Hello,

Our spandex mill still carries yarn packages from the winders to the storage racks by hand. We want a yarn-package handler that rides on our automated guided vehicle, takes a full row from a winder spindle and sets it on a storage peg. We plan to put 40 a year into service.

A row is ten packages, 10 kg in all. Each is 168 mm across and sits on a paper tube 58 mm long, 87 mm outside and 74.5 mm in the bore. Only the tubes may be touched, and grease spoils the yarn. The winder pushes its row across by itself, but the pegs are passive. Spindles and pegs are 74 mm across, with tapered ends that forgive 2 mm of misalignment. Their axes lie 150 to 300 mm above the vehicle's deck.

The vehicle parks within 35 mm to either side, so the handler must find the peg, then go 500 mm forward to meet it. Setting down a row may take 20 s, from the vehicle's standstill until the handler is drawn in again.

Drawn in, it may be 750 mm high and 2,300 mm long. It may never sweep more than 280 mm in width, packages included. Empty, it must stay under 110 kg. The vehicle can brake at 5 m/s² with a full row aboard, and nothing may run out or fall off.

The deck is flat steel, and we will prepare it to your drawing. We supply 230 V AC, 800 W, with 24 V DC, Ethernet and a two-channel stop circuit. If power fails, no load may drop. The hall is dry but full of lint.

We assume you work as other special-machine builders do: your own machining and assembly, with outside firms for castings, mouldings, sheet metal, printing, gears, welding, extrusions and coatings, and the usual catalogue suppliers.

Regards

**Design reasoning**

**What ten packages and a braking vehicle ask for**

1. **Carry the whole row in its tubes.** The yarn may not be touched, and a gripper for single packages would need ten trips in 20 s. One mandrel, 74 mm across, enters the 74.5 mm bores. Ten tubes take 580 mm. About 585 mm is free between the pusher ring, against its rear buffer, and the catches at the nose. The limit switch trips 1 to 3 mm sooner, which leaves 2 to 4 mm of play; set like the front one, 5 to 7 mm before its buffer, it would leave up to 2 mm too little.

2. **Load cases.** Carriage 17 kg, column 32, head 25, pusher frame 4.5 and row 10 make about 90 kg moving forward.
   - Starting at 3 m/s²: 90 × 3 = 270 N.
   - Vehicle braking: 90 × 5 = 450 N.
   - Lifting: 39.5 × 9.81 = 390 N.
   - Pushing off: 98 N × 0.3 friction, 60 N at the catches and about 20 N for the guides give 110 N.

**Reaching forward from a narrow deck**

3. **Reach carries shift, shift carries lift, lift carries the mandrel.** A mandrel sliding through a fixed column would move less mass. But its slide would pass where the lift screw stands, and the pusher would have to travel with it.

4. **Reach: rails and rack.** Two size 30 ball rails, 1,160 long, stand 120 apart. The blocks are 420 apart, so a full row's weight at the nose loads the front pair with 98 × (1,184 + 420) / 420 = 374 N. Load does not set the rail size. A 10 mm lead ball screw would have to turn at 3,390 rpm for the same speed and need bearings at both ends of the deck. A module 2 rack needs only a riser.
   - A 200 W servo, a 10:1 reducer and an 18-tooth pinion give 0.64 × 10 × 0.94 / 0.018 = 330 N at 565 mm/s.
   - The motor's brake holds 1.27 × 10 / 0.018 = 705 N against the 450 N.

5. **Shift: the same drive on short roller rails.** It moves 40 mm each way. The limit switch reads the rear cross block, which alone would trip it at about 34, short of the 35 needed. A steel strip on the block's flank, 3 mm longer at each end, moves that to about 37. Braking across the vehicle asks 71.5 × 5 = 358 N of the same 705 N brake. A guard bar in front keeps the guides' grease off the yarn.

**Lifting a long overhang under 750 mm**

6. **Two T-sections back to back, with the screw between them.** Two rails with two long blocks above one another on each need 2 × 114.4 + 200 = 429 mm of rail, but only 409 are free between foot and cap. Four rails with one long roller block each need 314 and are 365 long, and the screw stays on the centre line.

7. **Right-angle gearbox on top.** An upright 79 mm reducer and 105 mm motor would end at 556 + 79 + 105 = 740 mm, before any coupling or screw bearing. The 20 × 10 screw hangs through a hollow output instead, and everything ends at 677. Its foot is free.

8. **Limit the lift's force.** The 20:1 ratio gives 6,200 N, far above the 390 N of weight, and only 25 mm/s. If the nose jams, 1,500 N bends the mandrel to about 175 MPa at its cable port, and it yields at 240; 6,200 N would mean over 700 MPa. The drive is therefore limited to 1,500 N; downward, where the weight helps, the limit must be 390 N lower. A ball screw runs back under load, so the motor has a brake.

**Pushing the row off without a long tail**

9. **A belt-drawn frame, not a rod.** The ring's plate stands 458 mm ahead of the mandrel's root. A rod with 640 mm of stroke would retract through the root and into the column. A boom above the mandrel carries a T10 belt, with a size 15 rail inside its loop.
   - A 100 W servo at 50:1 gives 0.32 × 50 × 0.88 / 0.0637 = 220 N against 110 N, at 400 mm/s.
   - The motor's brake holds 0.3 × 50 / 0.0637 = 235 N. Without it, pusher and row would bring (4.5 + 10) × 5 = 73 N when the vehicle brakes without power, more than the catches' 60 N. The brake makes the motor 105 long; with the head up, it ends 29 mm ahead of the column's cap.
   - The belt pulls 64 mm above the rail and the push acts 232 mm below it: 110 × 296 / 58 = 560 N on each block.
   - The acetal ring runs 3 mm clear of the mandrel. At its front buffer it is flush with the nose; the limit switch trips 5 to 7 mm sooner, where the nose begins to taper.

10. **Put the eyes in the nose.** Camera, ring light and peg sensor sit where alignment counts. The row bends the 74 × 3 tube by about 0.6 mm at the tip (98 N, 685 mm beyond the spigot), and the camera moves with it.

11. **Spring catches.** Two leaves of 301 strip behind the nose hold the row with an estimated 60 N. The row brings 10 × 5 = 50 N. The pusher overrides them.

**Materials for 40 a year**

12. **No moulds or dies.** Most moving plates are milled 6061-T6 for low mass. Column and boom are welded S235: it is three times as stiff, and 6061-T6 loses its temper at a weld. Racks and pinions are C45.

**Power, leads and stopping**

13. **One inlet on the deck.** A rolling chain feeds the carriage; loops held at both ends cross shift and lift. Two two-axis drives serve the four motors. A bus coupler and a splitter gather the sensors. The pendant's socket stands on the left of the column's top, where its lead comes out from under the gearbox; led round to the right, the lead would be in the way of the pusher's motor when the head is up. On a stop the drives brake all axes, and the brakes drop 0.3 s later.

**Bought:** rails, blocks, ball screw, servos, reducers, pulleys, belt, bearings, buffers, chains, drives, camera, light and sensors.

**Making**

- Plates: drill the holes that must agree in one set-up. The second dowel of a pair gets a slot where two plates must not fight over distance.
- Column and boom: weld, stress-relieve, then mill the rail seats and mounting faces. Mask the seats from the paint.
- Racks: saw, drill, then cut the teeth; zinc plate.
- Mandrel: drawn tube, anodised for the sliding tubes, glued to its spigot in a jig.
- Chain bracket: laser-cut and bent. Switch strip: laser-cut.
- Pins, retainers and foot housing: turned.

**Assembly**

1. Fix rails and rack to the deck; slide on the carriage with its drives from behind, then fit the inlet, which would block its way, the stop dog and the reach's pinion drive.
2. Glue the switch strip to the rear cross block. Fit cross rails, shift rack, stops and column base.
3. Bolt down the column; fit its rails and blocks, then the shift's pinion drive.
4. Lower in the screw with its nut bridge; fit cap, gearbox and locknuts.
5. Fit the lift plates and the slide plate, and choose shims for the span. Run the head up, then tighten the ball nut, which floats 0.3 mm each way in its screw holes.
6. Fit mandrel, boom, pulleys, belt and pusher frame.
7. Fit the camera head and catches, lay the cables, calibrate.

For service, the idler backs off 13 mm to release the belt, and slotted reducer plates reset the pinion mesh.

**Check against the brief**

- Row of ten, 10 kg: to be tested. The mandrel bears the weight at about 8 MPa, and with the ring stopped by its limit switch, ten tubes have at least 585 − 3 = 582 mm for their 580. Ten real tubes must show that 2 to 4 mm of play is enough. Whether the winder pushes them 640 − 585 = 55 mm past the nose, over the catches, must be asked of the mill.
- Axis height 150 to 300 mm: met, 135 to 335 between the buffers.
- Sideways 35 mm: not shown yet. The buffers allow 40 each way, and the limit switch trips at about 34 + 3 = 37; both trip points are to be measured, and the strip lengthened if they fall short.
- Forward 500 mm: met, about 550 between the reach sensor's two trip points and 600 between the stops.
- 20 s: to be tested. Full strokes of reach, pusher and lift, with the lift moving one way only and the shift moving meanwhile, take 13.3 s, before ramps and camera time; lowering the head as well adds up to 8 s and misses with 21.3, so the head must stay up until the handler is drawn in.
- Height 750: met, 677. Length 2,300: met, 2,084 with the chain's loop. Width 280: met, 168 + 80 = 248.
- Mass 110 kg: met by estimate. The pieces add up to about 91, above the 80 budgeted; to be weighed.
- 800 W: met for the working loads, 270 × 0.565 + 330 × 0.1 + 390 × 0.025 + 110 × 0.4 = 240 W at once. Rated output, 3 × 200 + 100 = 700 W, leaves only 100 for losses, so the drives must cap it; peaks and drive losses to be measured.
- Braking at 5 m/s²: met for reach, shift and pusher by their brakes, the pusher's with 235 N against 73; the catches are to be tested.
- Alignment within 2 mm: to be tested, since guides and column add to the mandrel's sag.
- Only tubes touched: open. The row hangs 32 mm below the boom, but the ring's face is wider than the tubes and clears the yarn by 4 mm only if that is wound 50 wide; the mill must confirm the width.
- No grease on the yarn: to be tested. The pusher's rail runs above the row, and only its blocks' wipers hold the grease back.
- No drop on power failure: met for the head, as the lift's brake holds 1.27 × 20 × 2π / 0.01 = 16,000 N against 390. The row may slip: the reach's brake stops it at 705 / 90 = 7.8 m/s², which brings 78 N against the catches' 60, so they must be made stronger.
- Deck: its drawing is still needed, with the rack's 20 mm riser and the reach sensor's two 4 mm strips.

Weak spots:
- The lift is slow and much stronger than it needs to be.
- The guides have wipers but no covers against lint; these must be added before release.
- The catch leaves work at an estimated 690 MPa, so their life needs a test.

design.py (build123d, millimetres) builds the pieces and their assembly, and ends with product, the parts list, where each made piece names the folder of its shop programs. Part 1 of 4:

FILE: design.py
"""Four-axis yarn-package handler for a guided vehicle: reach (-y), shift (x), lift (z) and a belt-drawn stripper on the mandrel."""
import math
from functools import cache

from build123d import *


X, Y, Z = Vector(1, 0, 0), Vector(0, 1, 0), Vector(0, 0, 1)
ON_FACE, IN_FACE = (Align.CENTER, Align.CENTER, Align.MIN), (Align.CENTER, Align.CENTER, Align.MAX)
SIDES = (-1, 1)


def corners(a, b):
    return [(i * a, j * b) for j in SIDES for i in SIDES]


def polar(radius, angles):
    return [(radius * math.cos(math.radians(a)), radius * math.sin(math.radians(a))) for a in angles]


# ---- Metric screws, by their size
PITCH = {3: 0.5, 4: 0.7, 5: 0.8, 6: 1.0, 8: 1.25}
TAP_DRILL = {3: 2.5, 4: 3.3, 5: 4.2, 6: 5.0, 8: 6.8}
CLEARANCE = {3: 3.4, 4: 4.5, 5: 5.5, 6: 6.6, 8: 9.0}
HEAD = {3: 5.5, 4: 7.0, 5: 8.5, 6: 10.0, 8: 13.0}
COUNTERBORE = {3: 6.0, 4: 8.0, 5: 9.5, 6: 11.0, 8: 14.0}
SUNK = {3: 3.2, 4: 4.4, 5: 5.4, 6: 6.4, 8: 8.5}  # depth of a counterbore
HEX_KEY = {3: 2.5, 4: 3.0, 5: 4.0, 6: 5.0, 8: 6.0}
CONE_HEAD = 2.24  # ISO 10642: head across, in diameters
CONE_SUNK = 0.2  # countersunk heads lie this far under the face
LEAD_IN = 0.5
DEBURR = 0.3  # on cut edges that a hand meets
PRESS = 0.02  # interference of a pressed pin or ring
SLIP = 0.04  # play of a pilot
DOWEL_TRAVEL = 2  # the second dowel of a pair stands in a slot that points at the first
GUIDE_ROOM = 0.3  # a guide lies against one shoulder, its datum, and stands this clear of the other

# ---- Reach: HGR30 rails with HGH30CA blocks, module 2 rack
REACH_STROKE = 600
RAIL_X, RAIL_LENGTH, RAIL_Y, RAIL_PITCH = 60, 1160, -200, 80
BALL_RAIL = [(14, 0), (14, 7), (8.8, 10), (8.8, 16), (14, 19), (14, 22.5), (9, 26)]
BALL_BLOCK_W, BALL_BLOCK_H, BALL_BLOCK_L, BALL_SEAL_L, BALL_BLOCK_LOW = 60, 45, 70, 13.5, 6
BALL_BLOCK_HOLES, BOTTOM_SEAL_T = corners(20, 20), 1.2
REACH_BLOCKS = [(s * RAIL_X, y) for y in (-110, 310) for s in SIDES]
MODULE, PINION_TEETH, PRESSURE_ANGLE, BACKLASH = 2, 18, 20, 0.08
TOOTH_PITCH, PINION_R = math.pi * MODULE, MODULE * PINION_TEETH / 2
RACK_W = 20
REACH_PINION = (-11, 232)  # y
REACH_RACK_Z, REACH_RACK_H, REACH_RACK_TEETH = 20, 20, 120
REACH_RACK_L = REACH_RACK_TEETH * TOOTH_PITCH
REACH_RACK_X, REACH_RACK_Y = REACH_PINION[0] + PINION_R, REACH_PINION[1] + 4.5 * TOOTH_PITCH - REACH_RACK_L / 2
RACK_HOLE_Y = -10.5  # behind the pitch line
REACH_RACK_HOLES = [(x, RACK_HOLE_Y) for x in range(-350, 351, 140)]  # M6 from the deck
STOP_AT, STOP_DOG, STOP_NOSE = (REACH_RACK_X - RACK_HOLE_Y, 141), (42, 22, 13.9), (8, 20, 12)  # its nose runs in the rack's groove
STOP_PAD, STOP_PAD_GIVE = (24, 30, 13), 14  # a pad has room to bulge, and takes 26 J in 12 mm at 4.3 kN; a runaway at full speed brings 21 J
STOP_POCKET = (STOP_DOG[0] + 0.2, STOP_DOG[1] + 2 * STOP_PAD[1] - 0.4, 14)
STOP_COVER, STOP_COVER_AT = (64, 62, 8), (STOP_AT[0], 151.5)  # the rack seat covers the rest of the pocket
STOP_SCREWS = corners(26, 22)
STOP_GROOVE_W, STOP_GROOVE_DEPTH = 8.6, 5

# ---- Carriage
CARRIAGE_W, CARRIAGE_Z, CARRIAGE_TOP = 180, 43, 62
CARRIAGE_FRONT, CARRIAGE_REAR, BLOCK_SEAT_END = -160, 424, 366
CARRIAGE_T = CARRIAGE_TOP - CARRIAGE_Z
CARRIAGE_SCREWS, CARRIAGE_SUNK = [(x + a, y + b) for x, y in REACH_BLOCKS for a, b in BALL_BLOCK_HOLES], 9.5
REDUCER_POCKET, PINION_HOLE = (78, 96, 5), 44
CABLE_GROOVE = (-35.5, -28.5, 26, 176, 6)  # x, y and depth; passes under the rear cross rail
REACH_SENSOR = (38, 215)  # reads two 4 mm strips on the vehicle's deck, which the blocks pass over, 25 before each stop
DRIVE_VENT, DRIVE_VENT_Y = (52, 106), 357  # lets air up into the drives
CARRIAGE_EARTH, EARTH_LUG = (-56, 405), (10, 1, 8.5, 13)  # the lug's ring, its thickness, and its barrel's place and height
GUARD_Y, GUARD_W, BAR_TOP, GUARD_CHAMFER, GUARD_SCREWS = -108, 16, 87, 2, (-60, 60)
PANEL_Y, PANEL_T, PANEL_X, PANEL_NECK, PANEL_SCREWS = 284, 10, (-44, 30), -23, (-24, -7, 10)
DRIVE_W, DRIVE_H, DRIVE_DEPTH, DRIVE_Z = 92, 160, 130, (62, 235)
DRIVE_Y = PANEL_Y + PANEL_T
DRIVE_COVER_Z, DRIVE_SINK_X = 109, 31
DRIVE_HOLES = [(x, z) for z in (15, 145) for x in (-36, 22)]
DRIVE_PLUG, MAINS_PLUG, PLUG_OUT = (16, 36), (20, 62), 6
DRIVE_PORTS = {"encoder A": (22, 76), "motor A": (22, 26), "encoder B": (-6, 76), "motor B": (-6, 25), "control": (-31, 24)}
MAINS_PORT = (-31, 75)
BUS_PLUG, BUS_PORTS = (17, 11), {"bus in": (22, 50), "bus out": (-6, 50)}
DRIVE_EARTHS, DRIVE_EARTH_Z = (-2.5, 25), 3.2
DRIVE_CLIP, PANEL_TOP_CLIP_X, PANEL_FRONT_CLIP = (-20, 95), 4, (-6, 380)  # the loops to column and head start at these clips
PANEL_TOP = DRIVE_Z[1] + DRIVE_H
COUPLER, COUPLER_AT, COUPLER_HOLES = (40, 70, 24), (4, 325), (-28, 28)

# ---- Feed: an energy chain rolls behind the right rail, from the inlet on the deck to the carriage
REACH_CHAIN_D, REACH_CHAIN_R, REACH_CHAIN_BORE = 24, 38, 18
INLET, INLET_Y, INLET_HOLES = (28, 50, 30), RAIL_Y + RAIL_LENGTH / 2, (-8, 8)
CHAIN_END, CHAIN_END_Y, CHAIN_END_FOOT, CHAIN_END_SCREWS = (26, 36, 39), 384, (14, 4), [(-7, -7), (7, -7)]
REACH_CHAIN_Z, REACH_BEND_Y = REACH_CHAIN_D / 2 + REACH_CHAIN_R, INLET_Y + INLET[1] + REACH_STROKE / 2 + 10  # the middle of its bend

# ---- Pinion drive, twice: 200 W brake servo, 60 mm planetary reducer; z from the reducer's face
MOTOR_W, MOTOR_L, BRAKE_MOTOR_L, MOTOR_FLANGE, MOTOR_PILOT, MOTOR_SHAFT = 60, 73, 105, 7, 50, 14
MOTOR_HOLES = polar(35, (45, 135, 225, 315))
BRAKE_D = 48  # the round brake and encoder housing of the two upright motors
MOTOR_PLUG_X, POWER_PLUG, ENCODER_PLUG = 37.5, (-11, 45), (-12, 6.5)
REDUCER_L, REDUCER_RATIO = 79, 10
REDUCER_PLATE, REDUCER_SLOTS, SLOT_TRAVEL = (92, 70, 9), corners(38, 24), 3
PINION_TOP, PINION_HUB_D, PINION_HUB_L, PINION_FACE = -12, 28, 14, 16
PINION_L = PINION_HUB_L + PINION_FACE
KEY_W, KEY_L, KEY_OUT = 5, 22, 2.3  # DIN 6885 5 x 5
RETAINER_D, RETAINER_T = 18, 3.5

# ---- Shift: RGR25 roller rails with RGH25CA blocks
COLUMN_X, SHIFT_HALF = -21, 40
ROLLER_RAIL = [(11.5, 0), (11.5, 6.2), (8, 9.7), (8, 16.7), (11.5, 20.2), (11.5, 22.2), (10, 23.6)]
ROLLER_RAIL_SEAT = 14.6  # the screws' heads above the rail's base
ROLLER_RAIL_W, ROLLER_THREAD = 2 * ROLLER_RAIL[0][0], 8  # the blocks' threads are M6 x 8
ROLLER_W, ROLLER_H, ROLLER_LOW, ROLLER_SEAL_L, ROLLER_PITCH = 48, 40, 5.5, 16.7, 30
SHORT_BLOCK_L, SHORT_BLOCK_HOLES, LONG_BLOCK_L, LONG_BLOCK_HOLES = 64.5, corners(17.5, 17.5), 81, corners(17.5, 25)
GUIDE_Y = 73  # cross rails and lift rails, each side of the screw
CROSS_RAIL_HOLES = range(-75, 76, ROLLER_PITCH)
CROSS_GROOVE, CROSS_GROOVE_PLAY = 1, (0, GUIDE_ROOM)  # behind each rail: the front one lies against its wall, and the rear one is set parallel to it
SHIFT_PINION_Y = 141
SHIFT_RACK_Y, SHIFT_RACK_Z, SHIFT_RACK_H = SHIFT_PINION_Y - PINION_R, 81, 16
SHIFT_RACK_SCREWS, SHIFT_RACK_DOWELS = (-78, -46, 46, 78), (-62, 62)
SEAT_Y = (-24, -3)  # the rack's seat, from the pitch line
BASE_W, BASE_Z, BASE_T, BASE_Y, BASE_CHAMFER, BASE_SUNK = 114, 100, 14, (-102, 180), 2.5, 7.4
BASE_TOP, BLOCK_RECESS = BASE_Z + BASE_T, CARRIAGE_TOP - CROSS_GROOVE + ROLLER_H - BASE_Z
BASE_SCREWS = [(a, s * GUIDE_Y + b) for s in SIDES for a, b in SHORT_BLOCK_HOLES]
HOUSING_D, HOUSING_BORE, HOUSING_FLANGE_D, HOUSING_FLANGE_T, HOUSING_BOSS_D, HOUSING_BOSS_L = 40, 25, 60, 6, 32, 34
HOUSING_SCREWS = polar(25, (45, 135, 225, 315))
BUFFER_D, BUFFER_H, BUFFER_STUD = 20, 20, 8
SHIFT_STOP, SHIFT_STOP_HOLES, SHIFT_BUFFER_Z = (14, 44, 25), (-14, 14), 13
SHIFT_STOP_X = SHIFT_HALF + HOUSING_BOSS_D / 2 + BUFFER_H
SHIFT_STOP_SCREWS = [(s * (SHIFT_STOP_X + SHIFT_STOP[0] / 2), y) for s in SIDES for y in SHIFT_STOP_HOLES]
SWITCH_SIZE, SWITCH_HOLES, SWITCH_SEAT, SWITCH_GAP = (24, 12, 26), (-7.5, 7.5), 15, 2.5
SHIFT_SWITCH = (0, GUIDE_Y - ROLLER_W / 2 - SWITCH_GAP - SWITCH_SIZE[0] / 2)  # sees the strip on the rear cross block until 3 before either buffer
SWITCH_STRIP, SWITCH_STRIP_Z = (SHORT_BLOCK_L + 6, 20, 1), CARRIAGE_TOP + 18  # length, height and thickness; the block alone would trip the switch 3 sooner

# ---- Column: two welded T-sections on one foot; x from the lift screw
COLUMN_W, COLUMN_T, COLUMN_GAP, WEB_T, WEB_DEPTH = 92, 10, 32, 20, 50
WEB_Y = COLUMN_GAP + COLUMN_T
COLUMN_Y = WEB_Y + WEB_DEPTH
WEB_SHOULDER, SEAT_FOOT, WEB_NOTCH = 1.5, 5.5, 15  # the bar stays whole along its welds, and each lift rail lies against that shoulder
SHOULDER_Y = GUIDE_Y - ROLLER_RAIL_W / 2
FOOT_T, FOOT_Y, FOOT_HOLE = 9, 102, 28
FOOT_TOP = BASE_TOP + FOOT_T
FOOT_SCREWS, FOOT_DOWELS = corners(34, 62) + corners(34, 92), [(34, -77), (-34, 77)]
CAP_W, CAP_Y, CAP_Z, CAP_T, CAP_HOLE = 102, 92, 532, 14, 26
CAP_TOP = CAP_Z + CAP_T
CAP_SCREWS, ADAPTER_SCREWS = corners(32, COLUMN_GAP + COLUMN_T / 2), corners(42, 18)
CAP_DOWELS = [(0, s * (COLUMN_GAP + COLUMN_T / 2)) for s in SIDES]  # each goes from a column plate through the cap into the adapter
ADAPTER_T, ADAPTER_CHAMFER, TUNNEL = 10, 2.5, (-31, -16, 6.6)  # the pendant's lead passes under the gearbox
LIFT_STROKE, LIFT_RAIL_Z, LIFT_RAIL_L = 200, 135, 365
LIFT_RAIL_HOLES = [10 + ROLLER_PITCH * k - LIFT_RAIL_L / 2 for k in range(12)]  # left and right rails lie end for end, so their screws miss
LIFT_RAIL_MID = LIFT_RAIL_Z + LIFT_RAIL_L / 2
LIFT_BLOCKS = [(-GUIDE_Y, 226), (GUIDE_Y, 203)]
GEARBOX_W, GEARBOX_BOSS, GEARBOX_PILOT, GEARBOX_INPUT, GEARBOX_RATIO = 92, (90, 12), (50, 2), (86, 20), 20
GEARBOX_Z, GEARBOX_SCREWS = CAP_TOP + ADAPTER_T, corners(38, 38)
HOLLOW_SHAFT_D, HOLLOW_SHAFT_L = 25, 106
SCREW_D, SCREW_LEAD, SCREW_END_D, SCREW_TOP, SCREW_KEY_Z = 20, 10, 15, 677, 20
LOCKNUT_D, LOCKNUT_T, TAB_WASHER_T = 25, 5, 1  # KM 2 and MB 2
SCREW_FOOT = 104  # the screw hangs from the gearbox's bearings, and its foot is free
NUT_D, NUT_L, NUT_FLANGE = 36, 62, (58, 44, 10)  # SFU2010
NUT_SCREWS, NUT_FLOAT = polar(23.5, (45, 90, 135, 225, 270, 315)), 1  # the nut finds its place on the screw before it is tightened
NUT_BRIDGE_Z, NUT_BRIDGE_W, NUT_BRIDGE_H = FOOT_TOP + BUFFER_H, 60, 30
LIFT_BUFFER_X, POST_Z = 35, NUT_BRIDGE_Z + NUT_BRIDGE_H + LIFT_STROKE + BUFFER_H  # the upper buffers hang on posts under the cap
COLUMN_EARTH_Z = 380

# ---- Chain and its bracket
SHEET_T, BEND_R = 2, 2
BRACKET_Y, BRACKET_TALL_Y, BRACKET_WALL, BRACKET_TALL = (-69, 276), (-40, 110), 20, 98
BRACKET_FLANGE = (64, BRACKET_Y[1], 38)  # from y, to y, width; it runs on to the cap
BRACKET_SKIRT, BRACKET_SCREWS, BRACKET_CORNER, RELIEF = 61, (-55, -25, 25), 10, 3  # the skirt ends at this y
BRACKET_TOP_SCREWS = [(-40, 74), (-40, 86)]
LINK_PITCH, LINK_W, LINK_H, CHAIN_BORE, CHAIN_R = 28, 24, 28, 18, 28
CHAIN_Z, REAR_CHAIN_Y, REAR_LINKS = CAP_TOP + SHEET_T, 214, 2  # y
CHAIN_SCREWS = [(-CHAIN_R, REAR_CHAIN_Y + LINK_PITCH * k) for k in (0.5, REAR_LINKS - 0.5)]
CHAIN_SEAT, CLINCH_HOLE = 2.5, 4.2
SOCKET, SOCKET_X, SOCKET_SEAT, SOCKET_SCREWS = (30, 20, 26), sum(TUNNEL[:2]) / 2, 3.5, (-11, 11)  # the set-up pendant plugs in here; the tunnel ends at its back

# ---- Head: z from the mandrel's axis unless it says otherwise
MANDREL_Z, HEAD_W = 135, 120
SIDE_X, SIDE_T, SIDE_Z, SIDE_REAR = WEB_T / 2 + ROLLER_H, 10, (-10, 162), 100
SLIDE_Y, SLIDE_T, SLIDE_Z, SLIDE_REBATE = -124, 20, (-61, 198), 15  # y
SLIDE_FRONT, SIDE_SCREW_Y = SLIDE_Y - SLIDE_T, SLIDE_Y - SLIDE_REBATE / 2
SIDE_SCREWS, SIDE_DOWELS = (0, 40, 121, 153), (20, 137)
NUT_BRIDGE_MID, NUT_BRIDGE_SCREWS = NUT_BRIDGE_Z + NUT_BRIDGE_H / 2 - MANDREL_Z, (-18, 18)
LIFT_BLOCK_SCREWS = [(y + a, z + b - MANDREL_Z) for y, z in LIFT_BLOCKS for a, b in LONG_BLOCK_HOLES]
BLOCK_LIP = (3, 6)  # height and width; each front block lies against the rear lip, and the front lip catches it if an overload slips its screws
SHIM_T = 0.5  # under the right side plate; picked from 0.3 to 0.8 to suit the span measured over the blocks
SIDE_SEATS = [(-1, -SIDE_X), (1, SIDE_X - SHIM_T)]
CLIP_Y = (80, -40)  # cable clips on the right side plate
FLANGE_T, FLANGE_TOP = 15, 82
FLANGE_SCREWS = [(s * 42, z) for z in (-47, 67) for s in SIDES]
FLANGE_DOWELS = [(0, -49), (-22, 67)]
LIFT_SENSOR_Z = 51  # reads two dog screws in the front web
SPLITTER, SPLITTER_AT, SPLITTER_HOLES = (18, 84, 16), (50, 8), (-37, 37)
SPLITTER_PORTS = (24, 12, 0, -12, -24)
MANDREL_D, MANDREL_WALL, MANDREL_L = 74, 3, 1110  # its nose stands 21 ahead of the idler, so it docks first
MANDREL_Y = SLIDE_FRONT - FLANGE_T
SPIGOT_D, SPIGOT_L, SPIGOT_PILOT = 67.9, 100, (32, 5)  # turned 0.1 under the tube's measured bore
SPIGOT_BORE, SPIGOT_HOLLOW = 25, (46, 72)
SPIGOT_SCREWS = polar(26, range(30, 360, 60))
ROOT_SCREWS = [(y, a) for y in (30, 85) for a in (90, 210, 330)]  # from the root, and angle
MANDREL_PORT = (125, 20)  # cable outlet: from the root, and diameter
NOSE_L, NOSE_TIP_D, NOSE_TAPER, NOSE_SPIGOT_D, NOSE_SPIGOT_L = 25, 70, 6, 67.7, 74
NOSE_BORE, NOSE_BORE_L, NOSE_RECESS, NOSE_RECESS_L, CAMERA_BORE = 66.2, 20, 62, 31, 25
CRADLE, CRADLE_Y = (30, NOSE_SPIGOT_L + 10, 7.5), NOSE_SPIGOT_L / 2 + 6  # width, length and corner; open to the rear
NOSE_Y, NOSE_SCREW_Y, NOSE_SCREW_ANGLES, LIGHT_LEAD = MANDREL_Y - MANDREL_L, 28, (30, 210), (0, -26)
# Two leaf catches behind the nose hold ten packages with about 60 N; a tube presses each in 2.7 mm, at 690 MPa
CATCH_W, CATCH_T, CATCH_R, CATCH_L = 16, 0.8, 3.2, 59
CATCH_X, CATCH_Y, CATCH_SEAT_L, CATCH_SCREWS = 32.5, 71, 16, (4, 11.5)  # its seat, from the axis and from the nose's shoulder
CATCH_KNEE, CATCH_RISE, CATCH_RAMPS = 37, 6.2, (35, 20)  # the steep ramp holds; the flat one lets a tube on
CATCH_WINDOW, CATCH_WINDOW_Y, CATCH_FLOOR = (17, 66, 3.5), 41.5, 28  # width, length and corner; the leaf sinks toward that floor
CATCH_POCKETS = [(CATCH_WINDOW_Y - CATCH_WINDOW[1] / 2, y, floor) for y, floor in ((NOSE_SPIGOT_L + 6, CATCH_X), (CATCH_Y - CATCH_SEAT_L, CATCH_FLOOR))]  # in the nose: from y, to y, floor
CAMERA_W, CAMERA_L, CAMERA_HOLES, CAMERA_SCREW_Z = 29, 30, [(-10, 21), (10, 21)], -22
CAMERA_Y, CAMERA_MOUNT, GLASS_D, LENS_T = 15, (28, 22, 36), 24, 3  # set back so that its lens stays inside the nose
LIGHT_D, LIGHT_BORE, LIGHT_T, LIGHT_TOP, HOLDER_T, HOLDER_FLAT = 66, 40, 10, 10, 9, 15.5
HOLDER_Y = NOSE_L - NOSE_BORE_L  # its back, before the mandrel's end
LIGHT_SCREWS, LIGHT_SLEEVE_L = polar(26.5, (210, 330)), 26
SENSOR_D, SENSOR_PITCH, SENSOR_L, PEG_SENSOR_Z, SENSOR_NUT = 12, 1, 65, 24, (15, 4)  # the nut's corners turn clear of the nose's bore
PACKAGE_D, PACKAGE_W, PAPER_D, PAPER_BORE, PAPER_L = 168, 50, 87, 74.5, 58
PAYLOAD = 10  # kg, a mandrel full of packages

# ---- Boom: y and z from the drive pulley's axis unless it says otherwise; z of the plate's screws and dowels from the mandrel's axis
BOOM_PLATE_T, BOOM_SCREWS, BOOM_DOWELS = 10, [(s * 42, z) for z in (91, 173, 188) for s in SIDES], [(s * 42, 106) for s in SIDES]
PULLEY_Y, PULLEY_Z, BELT_X = -294, 367, -28  # y
BELT_PITCH, BELT_W, BELT_BACK, BELT_TOOTH, BELT_LENGTH, PULLEY_TEETH = 10, 20, 2, (5.3, 3.5, 2.5), 2220, 40  # T10
PULLEY_D, PULLEY_FLANGE_D, PULLEY_W, PULLEY_FLANGE_T = 125.4, 137, 28, 1.5
PULLEY_CENTRES = (BELT_LENGTH - PULLEY_TEETH * BELT_PITCH) / 2
TUBE_W, TUBE_H, TUBE_WALL, TUBE_R = 25, 50, 3, 4  # precision tube, EN 10305-5, its inner seam removed
BOOM_REAR, BOOM_FRONT = SLIDE_FRONT - PULLEY_Y, -950
ARM_Z, ARM_L, ARM_SOCKET, WELD_BEVEL = 141, 950, 2.5, 2  # the lower tube; z from the mandrel's axis
SHELF_T, SHELF_X, SHELF_FRONT, SHELF_CHAMFER, EARTH_SCREW = 9, (-12.5, 39), -44, 5, (27, -34)
GUSSET = (6, 60, 112)  # ties both tubes to the plate, behind the belt
STRUT, STRUT_Y = (10, 40, PULLEY_Z - MANDREL_Z - ARM_Z - TUBE_H), -780  # and this ties their far ends
LUG_T, LUG_L, LUG_Y, LUG_Z = 5, 20, (-65, -793), 294  # z from the deck
CORE_W, CORE_H, CORE_CHAMFER = 17.8, 43, 1  # blocks that slide into the boom, even with its walls 10 % thick; each is screwed against one wall
DRIVE_BLOCK_L, GEARHEAD_SCREWS, DRIVE_BEARING = 50, corners(16, 16), (12, 28, 8)  # 6001
GEARHEAD_W, GEARHEAD_L, GEARHEAD_PILOT, GEARHEAD_RATIO = 42, 68, 22, 50
SMALL_MOTOR_W, SMALL_MOTOR_L, SMALL_MOTOR_HOLES = 40, 105, polar(23, (135, 315))  # with its brake
SMALL_KEY_W, SMALL_KEY_L = 4, 20  # DIN 6885 4 x 4
TENSION_Y, JACK_Z, JACK_L, TENSION_PIN_Y = (-39, 22), 16, 40, 42  # y from the idler
TENSION_TRAVEL = (-4, 14)  # backed off 13, the idler lets the belt over its flange
IDLER_BEARING, IDLER_WASHER_T, IDLER_COLLAR, IDLER_STEM, IDLER_RETAINER = (25, 47, 12), 2, (31, 2.5), (16, 8), (30, 4.5)  # 6005
IDLER_SEAT_PLAY = 0.02  # g7: the inner rings stand still, so they slide on and the retainer clamps them
# The stripper's guide, inside the belt's loop: an EGR15U rail with two EGH15CA blocks
STRIP_RAIL = [(7.5, 0), (7.5, 4), (5.5, 6), (5.5, 8), (7.5, 10), (7.5, 11.3), (6.3, 12.5)]
STRIP_RAIL_L, STRIP_RAIL_Y, STRIP_RAIL_SEAT, STRIP_RAIL_HOLES = 756, -448, 7.2, range(-360, 361, 60)
STRIP_BLOCK_W, STRIP_BLOCK_H, STRIP_BLOCK_LOW, STRIP_BLOCK_L, STRIP_SEAL_L = 34, 24, 4.5, 39.8, 8.5
STRIP_BLOCK_Y, STRIP_BLOCK_HOLES = (-99, -157), corners(13, 13)
RAIL_PAD, RAIL_PAD_GROOVE = (6, 20), 1.5  # thickness and width; grooved after welding, and tapped together with the wall for 6.8 of thread
STRIP_RAIL_X = RAIL_PAD_GROOVE - RAIL_PAD[0] - TUBE_W / 2

# ---- Stripper frame, from the drive pulley's axis with the frame drawn back
STRIP_STROKE = 640
FRAME_X, FRAME_T, FRAME_BOTTOM, FRAME_TOP = 40, 14, -304, 57
SWITCH_OUT = FRAME_X - SWITCH_GAP - SWITCH_SIZE[0] - TUBE_W / 2  # the two switches read the left plate, 1 to 3 before the rear buffer and 5 to 7 before the front one
FRAME_NOTCH_R, FRAME_NOTCH_Z, FRAME_KNEE, FRAME_LEAN = 75, 41, (36, -147), 66
FRAME_REAR = -round(math.sqrt(FRAME_NOTCH_R**2 - FRAME_NOTCH_Z**2))
BRIDGE_W, BRIDGE_L, BRIDGE_T, BRIDGE_SCREWS = 115, 140, 15, (-60, 60)
BRIDGE_Y, FRAME_FRONT = FRAME_REAR - BRIDGE_L / 2, FRAME_REAR - BRIDGE_L
FRAME_FACE = FRAME_FRONT + FRAME_LEAN
STRIP_DOG, STRIP_DOG_Y, STRIP_DOG_SCREWS = (20, 30, 29), -81, (-7.5, 7.5)  # hangs under the bridge, between two buffers
STOP_LUG, STRIP_BUFFER_Z = (20, 8, 22), 11.5  # on top of the boom
STOP_LUG_Y = (STRIP_DOG_Y + STRIP_DOG[1] / 2 + BUFFER_H, STRIP_DOG_Y - STRIP_DOG[1] / 2 - BUFFER_H - STRIP_STROKE)  # inner faces
CLAMP_W, CLAMP_L, CLAMP_Y, CLAMP_SCREWS = 35, 38, (-20, 20), corners(13.5, 10)
CLAMP_TONGUE, CLAMP_LAND, PRESSER_T, CLAMP_CAP_T, JAW_T, JAW_GROOVE = (18, 30), (21, 2), 5.7, 7, 5.5, 5.4
CLAMP_RELIEF = 0.3  # over the presser's land
BELT_TOP = PULLEY_D / 2 + BELT_BACK
CLAMP_Z, JAW_Z = FRAME_TOP + BRIDGE_T + 0.3, FRAME_TOP - JAW_T - 0.5  # both float clear of the bridge, so the screws pinch the belt
TIE_AT, TIE_D, TIE_HEAD = (-100, -292), 12, (24, 3.5)  # y
PUSH_PLATE, PUSH_BORE, PUSH_SCREWS = (108, 124, 12), 85, corners(FRAME_X + FRAME_T / 2, 45)
RING_D, RING_T, RING_BORE, RING_PILOT_L, RING_SCREWS = 108, 25, 80, 5, polar(47, (45, 135, 225, 315))  # 3 clear of the mandrel all round
PUSH_ROD_D, PUSH_ROD_L = 14, PULLEY_Y + FRAME_FACE - STRIP_STROKE - PUSH_PLATE[2] - RING_T - (NOSE_Y - NOSE_L)  # the ring stops flush with the nose


# ================================================================ features
def facing(normal, points):
    """Places on a face, with z pointing out of the metal."""
    return [Plane(p, z_dir=normal).location for p in points]


def at_z(points, z):
    return [(x, y, z) for x, y in points]


def at_y(points, y):
    return [(x, y, z) for x, z in points]


def at_x(points, x):
    return [(x, y, z) for y, z in points]


def radial(radius, y, angle):
    """A place on a round face about the y axis."""
    way = Vector(math.cos(math.radians(angle)), 0, math.sin(math.radians(angle)))
    return Plane(way * radius + Y * y, z_dir=way).location


def drilled(places, d, depth):
    with Locations(*places):
        Cylinder(d / 2, depth, align=IN_FACE, mode=Mode.SUBTRACT)


def coned(places, d, wide):
    with Locations(*places):
        Cone(d / 2, wide / 2, (wide - d) / 2, align=IN_FACE, mode=Mode.SUBTRACT)


def fitted_bore(places, d, depth):
    """A reamed or bored hole with its lead-in."""
    drilled(places, d, depth)
    coned(places, d, d + 2 * LEAD_IN)


def blind_thread(places, size, depth):
    drilled(places, size, depth)
    drilled(places, TAP_DRILL[size], depth + 3 * PITCH[size])


def blind_dowel_hole(places, d, depth, point=118):
    """Reamed for a press fit; it ends in the point of the drill."""
    r = d / 2 - 0.1
    fitted_bore(places, d - PRESS, depth)
    with Locations(*[place * Pos(0, 0, -depth) for place in places]):
        Cone(0, r, r / math.tan(math.radians(point / 2)), align=IN_FACE, mode=Mode.SUBTRACT)


def counterbored(places, size, through, sunk=None):
    drilled(places, CLEARANCE[size], through)
    drilled(places, COUNTERBORE[size], sunk or SUNK[size])


def countersunk(places, size, through):
    drilled(places, CLEARANCE[size], through)
    coned(places, CLEARANCE[size], CONE_HEAD * size + 2 * CONE_SUNK)


def slab(x0, x1, y0, y1, z0, z1, mode=Mode.ADD):
    with Locations(((x0 + x1) / 2, (y0 + y1) / 2, (z0 + z1) / 2)):
        Box(abs(x1 - x0), abs(y1 - y0), abs(z1 - z0), mode=mode)


def pocket(plane, at, w, h, r, depth):
    """A milled pocket with round corners, sunk into the face that plane lies on."""
    with BuildSketch(plane) as outline:
        with Locations(*at):
            RectangleRounded(w, h, r)
    extrude(outline.sketch, amount=-depth, mode=Mode.SUBTRACT)


def slotted(plane, at, length, w, depth, turn=0):
    with BuildSketch(plane) as outline:
        with Locations(*at):
            SlotOverall(length, w, rotation=turn)
    extrude(outline.sketch, amount=-depth, mode=Mode.SUBTRACT)


def dowel_slot(normal, pair, d, depth):
    """A slot with its lead-in for the second dowel of a pair: it sets the angle, and leaves their distance free."""
    (first, second), w = map(Vector, pair), d + SLIP
    mouth = Plane(second, x_dir=second - first, z_dir=normal)
    slotted(mouth, [(0, 0)], w + DOWEL_TRAVEL, w, depth)
    chamfer([e for e in edges().filter_by(mouth) if (e.center() - second).length < w / 2 + DOWEL_TRAVEL], LEAD_IN)


def turned(profile, axis=Axis.Z, mode=Mode.ADD):
    """A body of revolution from points (diameter, place along the axis)."""
    with BuildSketch(Plane.XZ if axis == Axis.Z else Plane.XY) as half:
        Polygon(*[(s, d / 2) if axis == Axis.X else (d / 2, s) for d, s in profile], align=None)
    revolve(half.sketch, axis, mode=mode)


def spindle(steps, place=Location(), gap=0, mode=Mode.ADD):
    """A stepped shaft (diameter, from, to) along z of place; with a gap, the room that it turns in."""
    for d, a, b in steps:
        with Locations(place * Pos(0, 0, a - gap)):
            Cylinder(d / 2 + gap, b - a + 2 * gap, align=ON_FACE, mode=mode)


def room_for(steps, place=Location()):
    spindle(steps, place, 0.03, Mode.SUBTRACT)


def chamfered_square(plane, w, h, corner, length, at=(0, 0)):
    with BuildSketch(plane) as outline:
        with Locations(at):
            Rectangle(w, h)
        chamfer(outline.vertices(), corner)
    extrude(outline.sketch, amount=length)


def mirrored(half, gap=0):
    """A rail's whole section; with a gap, the room round it in a block."""
    right = [(x + gap, z + gap * (z > 0.8 * half[-1][1])) for x, z in half]
    return right + [(-x, z) for x, z in right[::-1]]


FRONT = Plane.XZ  # sketches in (x, z); it faces -y
SIDE = Plane.YZ  # sketches in (y, z); it faces +x


# ================================================================ carriage
def make_carriage_plate():
    """Origin: on the top face, midway between the rails, at the lift screw's y."""
    seat = CARRIAGE_TOP - BALL_BLOCK_H
    with BuildPart() as p:
        chamfered_square(Plane.XY, CARRIAGE_W, CARRIAGE_REAR - CARRIAGE_FRONT, DEBURR, -CARRIAGE_T, (0, (CARRIAGE_FRONT + CARRIAGE_REAR) / 2))
        length = BLOCK_SEAT_END - CARRIAGE_FRONT + 20
        pocket(Plane.XY.offset(-seat), [(s * (RAIL_X + 9.9), BLOCK_SEAT_END - length / 2) for s in SIDES], BALL_BLOCK_W + 20, length, 10.5, CARRIAGE_T - seat)
        pocket(Plane.XY, [REACH_PINION], REDUCER_POCKET[0], REDUCER_POCKET[1], 6.5, REDUCER_POCKET[2])
        pocket(Plane.XY, [(0, DRIVE_VENT_Y)], *DRIVE_VENT, 10.5, CARRIAGE_T)
        for s, play in zip(SIDES, CROSS_GROOVE_PLAY):
            half = ROLLER_RAIL_W / 2
            slab(-CARRIAGE_W, CARRIAGE_W, s * GUIDE_Y - half - GUIDE_ROOM, s * GUIDE_Y + half + play, -CROSS_GROOVE, 0, Mode.SUBTRACT)
        x0, x1, y0, y1, depth = CABLE_GROOVE
        slotted(Plane.XY, [((x0 + x1) / 2, (y0 + y1) / 2)], y1 - y0, x1 - x0, depth, 90)
        pocket(Plane.XY, [STOP_AT], STOP_POCKET[0], STOP_POCKET[1], 3.5, STOP_POCKET[2])
        slotted(Plane.XY, [STOP_AT], STOP_NOSE[1] + 2 * STOP_PAD_GIVE, STOP_GROOVE_W, CARRIAGE_T, 90)

        def top(points):
            return facing(Z, at_z(points, 0))

        counterbored(top(CARRIAGE_SCREWS), 8, CARRIAGE_T, CARRIAGE_SUNK)
        drilled(top([REACH_PINION]), PINION_HOLE, CARRIAGE_T)
        drilled(top([(REACH_PINION[0] + b, REACH_PINION[1] + a) for a, b in REDUCER_SLOTS]), 5, CARRIAGE_T)
        drilled(top([(x, s * GUIDE_Y) for x in CROSS_RAIL_HOLES for s in SIDES]), 6, CARRIAGE_T)
        drilled(top([(x, GUARD_Y) for x in GUARD_SCREWS]), 6, CARRIAGE_T)
        drilled(top([*SHIFT_STOP_SCREWS, CARRIAGE_EARTH]), 5, CARRIAGE_T)
        drilled(top([(x, SHIFT_RACK_Y + RACK_HOLE_Y) for x in SHIFT_RACK_SCREWS]), 5, CARRIAGE_T)
        fitted_bore(top([(x, SHIFT_RACK_Y + RACK_HOLE_Y) for x in SHIFT_RACK_DOWELS]), 4 - PRESS, CARRIAGE_T)
        drilled(top([(STOP_COVER_AT[0] + a, STOP_COVER_AT[1] + b) for a, b in STOP_SCREWS]), 5, CARRIAGE_T)
        blind_thread(top([(RAIL_X + a, CHAIN_END_Y + b) for a, b in CHAIN_END_SCREWS]), 4, 10)
        drilled(top([REACH_SENSOR]), SENSOR_D, CARRIAGE_T)
        blind_thread(top([(SHIFT_SWITCH[0], SHIFT_SWITCH[1] + y) for y in SWITCH_HOLES]), 3, 9)
        counterbored(facing(-Z, [(x, PANEL_Y + PANEL_T / 2, -CARRIAGE_T) for x in PANEL_SCREWS]), 5, CARRIAGE_T)
    return p.part


def make_stop_dog():
    """Floats between two pads in the carriage and ends the reach. Origin: the underside of its body."""
    w, length, deep = STOP_NOSE
    with BuildPart() as p:
        with BuildSketch():
            Rectangle(*STOP_DOG[:2])
        extrude(amount=STOP_DOG[2])
        with BuildSketch():
            SlotOverall(length, w, rotation=90)
        extrude(amount=-deep)
    return p.part


def make_stop_cover():
    with BuildPart() as p:
        with BuildSketch():
            Rectangle(*STOP_COVER[:2])
        extrude(amount=STOP_COVER[2])
        drilled(facing(Z, at_z(STOP_SCREWS, STOP_COVER[2])), CLEARANCE[5], STOP_COVER[2])
    return p.part


def make_shift_stop():
    """Backs a buffer that faces the foot housing. Origin: the foot of its inner face."""
    t, w, h = SHIFT_STOP
    with BuildPart() as p:
        with BuildSketch():
            Rectangle(t, w, align=(Align.MIN, Align.CENTER))
        extrude(amount=h)
        counterbored(facing(Z, [(t / 2, y, h) for y in SHIFT_STOP_HOLES]), 5, h)
        drilled(facing(-X, [(0, 0, SHIFT_BUFFER_Z)]), 6, t)
    return p.part


def make_switch_strip():
    """Glued to the rear cross block's flank, where the shift's limit switch reads it. Origin: the middle of its back."""
    length, h, t = SWITCH_STRIP
    with BuildPart() as p:
        with BuildSketch(FRONT):
            Rectangle(length, h)
        extrude(amount=t)
    return p.part


def make_guard_bar():
    """Keeps the grease of the cross guides off the yarn."""
    h = BAR_TOP - CARRIAGE_TOP
    with BuildPart() as p:
        with BuildSketch():
            Rectangle(CARRIAGE_W, GUARD_W)
        extrude(amount=h)
        chamfer(p.edges().filter_by(Axis.X).group_by(Axis.Z)[-1], GUARD_CHAMFER)
        counterbored(facing(Z, [(x, 0, h) for x in GUARD_SCREWS]), 6, h)
    return p.part


def make_rack_seat():
    """Origin: on the carriage, under the rack's pitch line. The shoulder takes the rack's back."""
    step, back = SHIFT_RACK_Z - CARRIAGE_TOP, MODULE - RACK_W
    with BuildPart() as p:
        with BuildSketch(SIDE):
            Polygon((SEAT_Y[0], 0), (SEAT_Y[1], 0), (SEAT_Y[1], step), (back, step), (back, BAR_TOP - CARRIAGE_TOP), (SEAT_Y[0], BAR_TOP - CARRIAGE_TOP), align=None)
        extrude(amount=CARRIAGE_W / 2, both=True)
        drilled(facing(Z, [(x, RACK_HOLE_Y, step) for x in SHIFT_RACK_SCREWS]), CLEARANCE[5], step)
        fitted_bore(facing(Z, [(x, RACK_HOLE_Y, step) for x in SHIFT_RACK_DOWELS]), 4, step)
    return p.part


def rack_body(length, height):
    """Module 2 teeth toward +y, pitch line on the x axis, a tooth in the middle."""
    slope, half = math.tan(math.radians(PRESSURE_ANGLE)), (TOOTH_PITCH / 2 + BACKLASH) / 2
    root, tip = half - 1.25 * MODULE * slope, half + MODULE * slope
    with BuildSketch() as outline:
        with Locations((0, MODULE - RACK_W / 2)):
            Rectangle(length, RACK_W)
        with GridLocations(TOOTH_PITCH, 0, 2 * math.ceil(length / 2 / TOOTH_PITCH - 0.01), 1):
            Polygon((-root, -1.25 * MODULE), (root, -1.25 * MODULE), (tip, MODULE), (-tip, MODULE), align=None, mode=Mode.SUBTRACT)
    extrude(outline.sketch, amount=height)


def make_reach_rack():
    with BuildPart() as p:
        rack_body(REACH_RACK_L, REACH_RACK_H)
        middle = STOP_AT[1] - REACH_STROKE / 2 - REACH_RACK_Y
        slotted(Plane.XY.offset(REACH_RACK_H), [(middle, RACK_HOLE_Y)], REACH_STROKE + STOP_NOSE[1] + 0.1, STOP_GROOVE_W, STOP_GROOVE_DEPTH)
        blind_thread(facing(-Z, at_z(REACH_RACK_HOLES, 0)), 6, 9)
    return p.part


def make_shift_rack():
    with BuildPart() as p:
        rack_body(CARRIAGE_W, SHIFT_RACK_H)
        counterbored(facing(Z, [(x, RACK_HOLE_Y, SHIFT_RACK_H) for x in SHIFT_RACK_SCREWS]), 5, SHIFT_RACK_H)
        fitted_bore(facing(Z, [(x, RACK_HOLE_Y, SHIFT_RACK_H) for x in SHIFT_RACK_DOWELS]), 4, SHIFT_RACK_H)
    return p.part


def make_pinion():
    """Origin: the lower face. Involute teeth, a hub on top, DIN 6885 keyway."""
    base = PINION_R * math.cos(math.radians(PRESSURE_ANGLE))
    root, tip = PINION_R - 1.25 * MODULE, PINION_R + MODULE

    def involute(r):
        a = math.acos(min(base / r, 1))
        return math.tan(a) - a

    def flank(r, side):
        a = side * ((TOOTH_PITCH / 2 - BACKLASH) / (2 * PINION_R) + involute(PINION_R) - involute(r))
        return r * math.cos(a), r * math.sin(a)

    radii = [base + (tip - base) * k / 5 for k in range(6)]
    with BuildSketch() as tooth:
        with BuildLine():
            for s in SIDES:
                Line(flank(root - 1, s), flank(base, s))
                Spline(*[flank(r, s) for r in radii])
            ThreePointArc(flank(tip, -1), (tip, 0), flank(tip, 1))
            Line(flank(root - 1, -1), flank(root - 1, 1))
        make_face()
    with BuildPart() as p:
        with BuildSketch():
            Circle(root)
            with PolarLocations(0, PINION_TEETH):
                add(tooth.sketch)
        extrude(amount=PINION_FACE)
        turned([(0, PINION_FACE), (PINION_HUB_D, PINION_FACE), (PINION_HUB_D, PINION_L - LEAD_IN), (PINION_HUB_D - 2 * LEAD_IN, PINION_L), (0, PINION_L)])
        fitted_bore(facing(Z, [(0, 0, PINION_L)]), MOTOR_SHAFT, PINION_L)
        slab(0, MOTOR_SHAFT / 2 + KEY_OUT, -KEY_W / 2, KEY_W / 2, 0, PINION_L, Mode.SUBTRACT)
    return p.part


def retainer(d, t):
    with BuildPart() as p:
        turned([(0, 0), (d, 0), (d, t - LEAD_IN), (d - 2 * LEAD_IN, t), (0, t)])
        countersunk(facing(Z, [(0, 0, t)]), 5, t)
    return p.part


def make_retainer():
    return retainer(RETAINER_D, RETAINER_T)


def make_reducer_plate():
    """Origin: the reducer's face. It slides along y in its slots to set the mesh."""
    w, depth, t = REDUCER_PLATE
    with BuildPart() as p:
        chamfered_square(Plane.XY, w, depth, 2, -t)
        fitted_bore(facing(Z, [(0, 0, 0)]), MOTOR_PILOT, t)
        counterbored(facing(-Z, at_z(MOTOR_HOLES, -t)), 5, t)
        slotted(Plane.XY, REDUCER_SLOTS, CLEARANCE[5] + SLOT_TRAVEL, CLEARANCE[5], t, 90)
        slotted(Plane.XY, REDUCER_SLOTS, COUNTERBORE[5] + SLOT_TRAVEL, COUNTERBORE[5], 5, 90)
    return p.part


def make_drive_panel():
    """Origin: its front foot on the carriage. The motor leads pass through the notch between the drives."""
    height, gap = PANEL_TOP - CARRIAGE_TOP, (DRIVE_Z[0] + DRIVE_H + DRIVE_Z[1]) / 2 - CARRIAGE_TOP
    with BuildPart() as p:
        with BuildSketch(FRONT):
            with Locations((sum(PANEL_X) / 2, height / 2)):
                Rectangle(PANEL_X[1] - PANEL_X[0], height)
            with Locations((PANEL_NECK + 40, gap)):
                RectangleRounded(80, 26, 7, mode=Mode.SUBTRACT)
        extrude(amount=-PANEL_T)
        counterbored(facing(-Y, [(x, 0, z0 + z - CARRIAGE_TOP) for z0 in DRIVE_Z for x, z in DRIVE_HOLES]), 4, PANEL_T)
        drilled(facing(-Y, [(COUPLER_AT[0], 0, COUPLER_AT[1] + z - CARRIAGE_TOP) for z in COUPLER_HOLES]), 4, PANEL_T)
        drilled(facing(-Y, [(PANEL_FRONT_CLIP[0], 0, PANEL_FRONT_CLIP[1] - CARRIAGE_TOP)]), 4, PANEL_T)
        blind_thread(facing(Z, [(PANEL_TOP_CLIP_X, PANEL_T / 2, height)]), 4, 8)
        blind_thread(facing(-Z, [(x, PANEL_T / 2, 0) for x in PANEL_SCREWS]), 5, 14)
    return p.part


# ================================================================ column
def make_column_base():
    """Origin: its underside, on the lift screw."""
    with BuildPart() as p:
        chamfered_square(Plane.XY, BASE_W, BASE_Y[1] - BASE_Y[0], BASE_CHAMFER, BASE_T, (0, sum(BASE_Y) / 2))
        for s in SIDES:
            slab(-BASE_W, BASE_W, s * GUIDE_Y - ROLLER_W / 2 - 0.2, s * GUIDE_Y + ROLLER_W / 2 + 0.2, 0, BLOCK_RECESS, Mode.SUBTRACT)
        counterbored(facing(Z, at_z(BASE_SCREWS, BASE_T)), 6, BASE_T, BASE_SUNK)
        fitted_bore(facing(Z, at_z(FOOT_DOWELS, BASE_T)), 6 - PRESS, BASE_T)
        drilled(facing(Z, at_z(FOOT_SCREWS, BASE_T)), 8, BASE_T)
        drilled(facing(Z, [(a, SHIFT_PINION_Y + b, BASE_T) for a, b in REDUCER_SLOTS]), 5, BASE_T)
        drilled(facing(Z, [(0, SHIFT_PINION_Y, BASE_T)]), PINION_HOLE, BASE_T)
        fitted_bore(facing(-Z, [(0, 0, 0)]), HOUSING_D, BASE_T)
        drilled(facing(-Z, at_z(HOUSING_SCREWS, 0)), 4, BASE_T)
    return p.part


def make_foot_housing():
    """Guards the screw's free foot; its boss meets the shift's buffers. Origin: the flange's seat."""
    pilot, top, c = HOUSING_D - SLIP, BASE_T - 0.5, LEAD_IN
    with BuildPart() as p:
        turned([(0, -HOUSING_BOSS_L), (HOUSING_BOSS_D - 2 * c, -HOUSING_BOSS_L), (HOUSING_BOSS_D, c - HOUSING_BOSS_L), (HOUSING_BOSS_D, -HOUSING_FLANGE_T),
                (HOUSING_FLANGE_D, -HOUSING_FLANGE_T), (HOUSING_FLANGE_D, 0), (pilot, 0), (pilot, top - c), (pilot - 2 * c, top), (0, top)])
        drilled(facing(Z, [(0, 0, top)]), HOUSING_BORE, top + HOUSING_BOSS_L)
        drilled(facing(Z, at_z(HOUSING_SCREWS, 0)), CLEARANCE[4], HOUSING_FLANGE_T)
    return p.part


def make_column_foot():
    with BuildPart() as p:
        chamfered_square(Plane.XY, COLUMN_W, 2 * FOOT_Y, 2, FOOT_T)
        fitted_bore(facing(-Z, at_z(FOOT_DOWELS, 0)), 6, FOOT_T)
        drilled(facing(Z, at_z(FOOT_SCREWS, FOOT_T)), CLEARANCE[8], FOOT_T)
        drilled(facing(Z, [(0, 0, FOOT_T)]), FOOT_HOLE, FOOT_T)
        drilled(facing(Z, [(s * LIFT_BUFFER_X, 0, FOOT_T) for s in SIDES]), 6, FOOT_T)
    return p.part

def make_column_plate():
    """Origin: the foot of its inner face."""
    h = CAP_Z - FOOT_TOP
    with BuildPart() as p:
        with BuildSketch():
            Rectangle(COLUMN_W, COLUMN_T, align=(Align.CENTER, Align.MIN))
        extrude(amount=h)
        blind_thread(facing(Z, [(x, COLUMN_T / 2, h) for x, y in CAP_SCREWS if y > 0]), 5, 10)
        blind_dowel_hole(facing(Z, [(0, COLUMN_T / 2, h)]), 5, 12, point=140)
    return p.part


def column_web(size, heights):
    """Origin: the foot of its welded edge. A lift rail lies on each flank; its free edge takes the lift sensor's dogs or an earth screw."""
    h, bar, shoulder = CAP_TOP - FOOT_TOP, WEB_T + 2 * WEB_SHOULDER, SHOULDER_Y - WEB_Y
    with BuildPart() as p:
        with BuildSketch():
            Rectangle(bar, WEB_DEPTH, align=(Align.CENTER, Align.MIN))
        extrude(amount=h)
        slab(-bar, bar, 0, shoulder, h - WEB_NOTCH, h, Mode.SUBTRACT)
        for flank in (bar / 2, -WEB_T / 2):
            pocket(SIDE.offset(flank), [(shoulder + WEB_DEPTH / 2, SEAT_FOOT + h)], WEB_DEPTH, 2 * h, 6.5, WEB_SHOULDER)
        drilled(facing(X, [(WEB_T / 2, GUIDE_Y - WEB_Y, LIFT_RAIL_MID + s * z - FOOT_TOP) for z in LIFT_RAIL_HOLES for s in SIDES]), 6, WEB_T)
        blind_thread(facing(Y, [(0, WEB_DEPTH, z - FOOT_TOP) for z in heights]), size, 10)
    return p.part


def make_front_web():
    return column_web(6, [MANDREL_Z + LIFT_SENSOR_Z + z for z in (0, LIFT_STROKE)])


def make_rear_web():
    return column_web(5, [COLUMN_EARTH_Z])


def make_column_cap():
    """The webs stand in its two notches."""
    with BuildPart() as p:
        with BuildSketch():
            Rectangle(CAP_W, 2 * CAP_Y)
            with Locations(*[(0, s * (SHOULDER_Y - 5.5 + 40)) for s in SIDES]):
                RectangleRounded(WEB_T + 0.4, 80, 5.5, mode=Mode.SUBTRACT)
        extrude(amount=CAP_T)
        drilled(facing(Z, [(0, 0, CAP_T)]), CAP_HOLE, CAP_T)
        counterbored(facing(Z, at_z(CAP_SCREWS, CAP_T)), 5, CAP_T)
        drilled(facing(Z, at_z(ADAPTER_SCREWS, CAP_T)), CLEARANCE[6], CAP_T)
        counterbored(facing(Z, [(s * LIFT_BUFFER_X, 0, CAP_T) for s in SIDES]), 6, CAP_T)
        fitted_bore(facing(-Z, at_z(CAP_DOWELS[:1], 0)), 5, CAP_T)
        dowel_slot(-Z, at_z(CAP_DOWELS, 0), 5, CAP_T)
        drilled(facing(Z, at_z(BRACKET_TOP_SCREWS, CAP_T)), 4, CAP_T)
        blind_thread(facing(-X, [(-CAP_W / 2, y, CAP_T / 2) for y in BRACKET_SCREWS]), 4, 8)
    return p.part


def make_stop_post():
    """Leads the thrust of an upper lift buffer straight into the cap. Origin: its lower end."""
    length = CAP_Z - POST_Z
    with BuildPart() as p:
        with BuildSketch():
            Circle(BUFFER_D / 2)
        extrude(amount=length)
        blind_thread(facing(Z, [(0, 0, length)]) + facing(-Z, [(0, 0, 0)]), 6, 15)
    return p.part


def make_adapter_plate():
    with BuildPart() as p:
        chamfered_square(Plane.XY, CAP_W, CAP_W, ADAPTER_CHAMFER, ADAPTER_T)
        fitted_bore(facing(Z, [(0, 0, ADAPTER_T)]), GEARBOX_PILOT[0], GEARBOX_PILOT[1] + 0.2)
        drilled(facing(Z, [(0, 0, ADAPTER_T)]), CAP_HOLE, ADAPTER_T)
        slab(TUNNEL[0], TUNNEL[1], -CAP_W, CAP_W, 0, TUNNEL[2], Mode.SUBTRACT)
        counterbored(facing(-Z, at_z(GEARBOX_SCREWS, 0)), 5, ADAPTER_T)
        drilled(facing(-Z, at_z(ADAPTER_SCREWS, 0)), 6, ADAPTER_T)
        fitted_bore(facing(-Z, at_z(CAP_DOWELS[:1], 0)), 5, ADAPTER_T)
        dowel_slot(-Z, at_z(CAP_DOWELS, 0), 5, ADAPTER_T)
        blind_thread(facing(-Y, [(SOCKET_X + x, -CAP_W / 2, ADAPTER_T / 2) for x in SOCKET_SCREWS]), 3, 6)
    return p.part


def bracket_wall():
    """The upright wall in (y, z), z from the cap's top, down to where the bends begin."""
    low, r = SHEET_T + BEND_R, BRACKET_CORNER
    (y0, y1), (t0, t1), s1 = BRACKET_Y, BRACKET_TALL_Y, BRACKET_SKIRT
    with BuildSketch() as wall:
        Polygon((y0, -CAP_T), (s1, -CAP_T), (s1, low), (y1, low), (y1, BRACKET_WALL), (t1, BRACKET_WALL),
                (t1, BRACKET_TALL), (t0, BRACKET_TALL), (t0, BRACKET_WALL), (y0, BRACKET_WALL), align=None)
        fillet([v for v in wall.vertices() if v.X in (t0, t1) or v.Y == -CAP_T], r)
        with Locations((BRACKET_FLANGE[0] - RELIEF / 2, low)):
            Circle(RELIEF / 2, mode=Mode.SUBTRACT)
        with Locations(*[(y, -CAP_T / 2) for y in BRACKET_SCREWS]):
            Circle(CLEARANCE[4] / 2, mode=Mode.SUBTRACT)
    return wall.sketch


def make_chain_bracket():
    """Origin: the cap's upper left edge. A flange, bent in from the wall, carries the chain and is screwed down on the cap."""
    low = SHEET_T + BEND_R
    with BuildPart() as p:
        with BuildSketch(SIDE):
            add(bracket_wall())
        extrude(amount=-SHEET_T)
        y0, y1, w = BRACKET_FLANGE
        with BuildSketch(FRONT.offset(-y1)):
            with Locations((BEND_R, low)):
                Circle(low)
                Circle(BEND_R, mode=Mode.SUBTRACT)
                Rectangle(low, low, align=(Align.MAX, Align.MAX), mode=Mode.INTERSECT)
        extrude(amount=y1 - y0)
        with BuildSketch() as flange:
            Polygon((BEND_R, y0), (w, y0), (w, y1), (BEND_R, y1), align=None)
            fillet(flange.vertices().group_by(Axis.X)[-1], BRACKET_CORNER)
        extrude(amount=SHEET_T)
        skins = p.faces().filter_by(lambda face: 2 * face.area > SHEET_T * face.outer_wire().length)  # wider than the sheet is thick
        rims = [edge for face in skins for edge in face.outer_wire().edges()]
        chamfer([edge for edge in rims if rims.count(edge) == 1], DEBURR)
        drilled(facing(Z, [(x + CAP_W / 2, y, SHEET_T) for x, y in CHAIN_SCREWS]), CLINCH_HOLE, SHEET_T)
        drilled(facing(Z, [(x + CAP_W / 2, y, SHEET_T) for x, y in BRACKET_TOP_SCREWS]), CLEARANCE[4], SHEET_T)
    return p.part


# ================================================================ head
def lift_side_plate(side):
    """Origin: on its inner face, level with the mandrel, beside the lift screw."""
    front = SLIDE_Y - SLIDE_REBATE
    with BuildPart() as p:
        with BuildSketch(SIDE):
            with Locations(((front + SIDE_REAR) / 2, sum(SIDE_Z) / 2)):
                Rectangle(SIDE_REAR - front, SIDE_Z[1] - SIDE_Z[0])
        extrude(amount=side * SIDE_T)
        (y, z), (high, wide) = LIFT_BLOCKS[0], BLOCK_LIP
        for s, half in zip(SIDES, (ROLLER_W / 2 + GUIDE_ROOM, ROLLER_W / 2)):
            slab(0, -side * high, y + s * half, y + s * (half + wide), z - MANDREL_Z - LONG_BLOCK_L / 2, z - MANDREL_Z + LONG_BLOCK_L / 2)
        screws = LIFT_BLOCK_SCREWS + [(SIDE_SCREW_Y, z) for z in SIDE_SCREWS] + [(y, NUT_BRIDGE_MID) for y in NUT_BRIDGE_SCREWS]
        counterbored(facing(side * X, at_x(screws, side * SIDE_T)), 6, SIDE_T)
        fitted_bore(facing(side * X, at_x([(SIDE_SCREW_Y, SIDE_DOWELS[0]), (0, NUT_BRIDGE_MID)], side * SIDE_T)), 5, SIDE_T)
        dowel_slot(side * X, [(side * SIDE_T, SIDE_SCREW_Y, z) for z in SIDE_DOWELS], 5, SIDE_T)
        if side > 0:
            blind_thread(facing(Z, [(SIDE_T / 2, y, SIDE_Z[1]) for y in CLIP_Y]), 4, 8)
    return p.part


def make_left_lift_plate():
    return lift_side_plate(-1)


def make_right_lift_plate():
    return lift_side_plate(1)


def make_nut_bridge():
    """Origin: its underside, which rests on the ball nut's flange."""
    with BuildPart() as p:
        with BuildSketch():
            with Locations((-SHIM_T / 2, 0)):
                Rectangle(2 * SIDE_X - SHIM_T, NUT_BRIDGE_W)
        extrude(amount=NUT_BRIDGE_H)
        fitted_bore(facing(-Z, [(0, 0, 0)]), NUT_D + NUT_FLOAT, NUT_BRIDGE_H)
        blind_thread(facing(-Z, at_z(NUT_SCREWS, 0)), 6, 13)
        for s, x in SIDE_SEATS:
            blind_thread(facing(s * X, [(x, y, NUT_BRIDGE_H / 2) for y in NUT_BRIDGE_SCREWS]), 6, 15)
            blind_dowel_hole(facing(s * X, [(x, 0, NUT_BRIDGE_H / 2)]), 5, 12)
    return p.part


def shim(length, w, middle, screws, dowels):
    with BuildPart() as p:
        with BuildSketch():
            with Locations((middle, 0)):
                Rectangle(length, w)
        extrude(amount=SHIM_T)
        drilled(facing(Z, [(x, 0, SHIM_T) for x in screws]), CLEARANCE[6], SHIM_T)
        drilled(facing(Z, [(x, 0, SHIM_T) for x in dowels]), CLEARANCE[5], SHIM_T)
    return p.part


def make_bridge_shim():
    return shim(NUT_BRIDGE_W, NUT_BRIDGE_H, 0, NUT_BRIDGE_SCREWS, [0])


def make_slide_shim():
    return shim(SIDE_Z[1] - SIDE_Z[0], SLIDE_REBATE - 1, sum(SIDE_Z) / 2, SIDE_SCREWS, SIDE_DOWELS)


def make_slide_plate():
    """Origin: on its front face, on the mandrel's axis. The lift side plates lie in its rebates."""
    with BuildPart() as p:
        with BuildSketch(FRONT):
            with Locations((0, sum(SLIDE_Z) / 2)):
                Rectangle(HEAD_W, SLIDE_Z[1] - SLIDE_Z[0])
        extrude(amount=-SLIDE_T)
        for s, x in SIDE_SEATS:
            slab(x, s * HEAD_W, SLIDE_T - SLIDE_REBATE, SLIDE_T, *SLIDE_Z, Mode.SUBTRACT)
            blind_thread(facing(s * X, [(x, SIDE_SCREW_Y - SLIDE_FRONT, z) for z in SIDE_SCREWS]), 6, 15)
            blind_dowel_hole(facing(s * X, [(x, SIDE_SCREW_Y - SLIDE_FRONT, z) for z in SIDE_DOWELS]), 5, 12)
        drilled(facing(-Y, at_y(BOOM_SCREWS, 0)), 6, SLIDE_T)
        drilled(facing(-Y, at_y(FLANGE_SCREWS, 0)), 8, SLIDE_T)
        fitted_bore(facing(-Y, at_y(BOOM_DOWELS + FLANGE_DOWELS, 0)), 8 - PRESS, SLIDE_T)
        drilled(facing(-Y, [(0, 0, LIFT_SENSOR_Z)]), SENSOR_D, SLIDE_T)
    return p.part
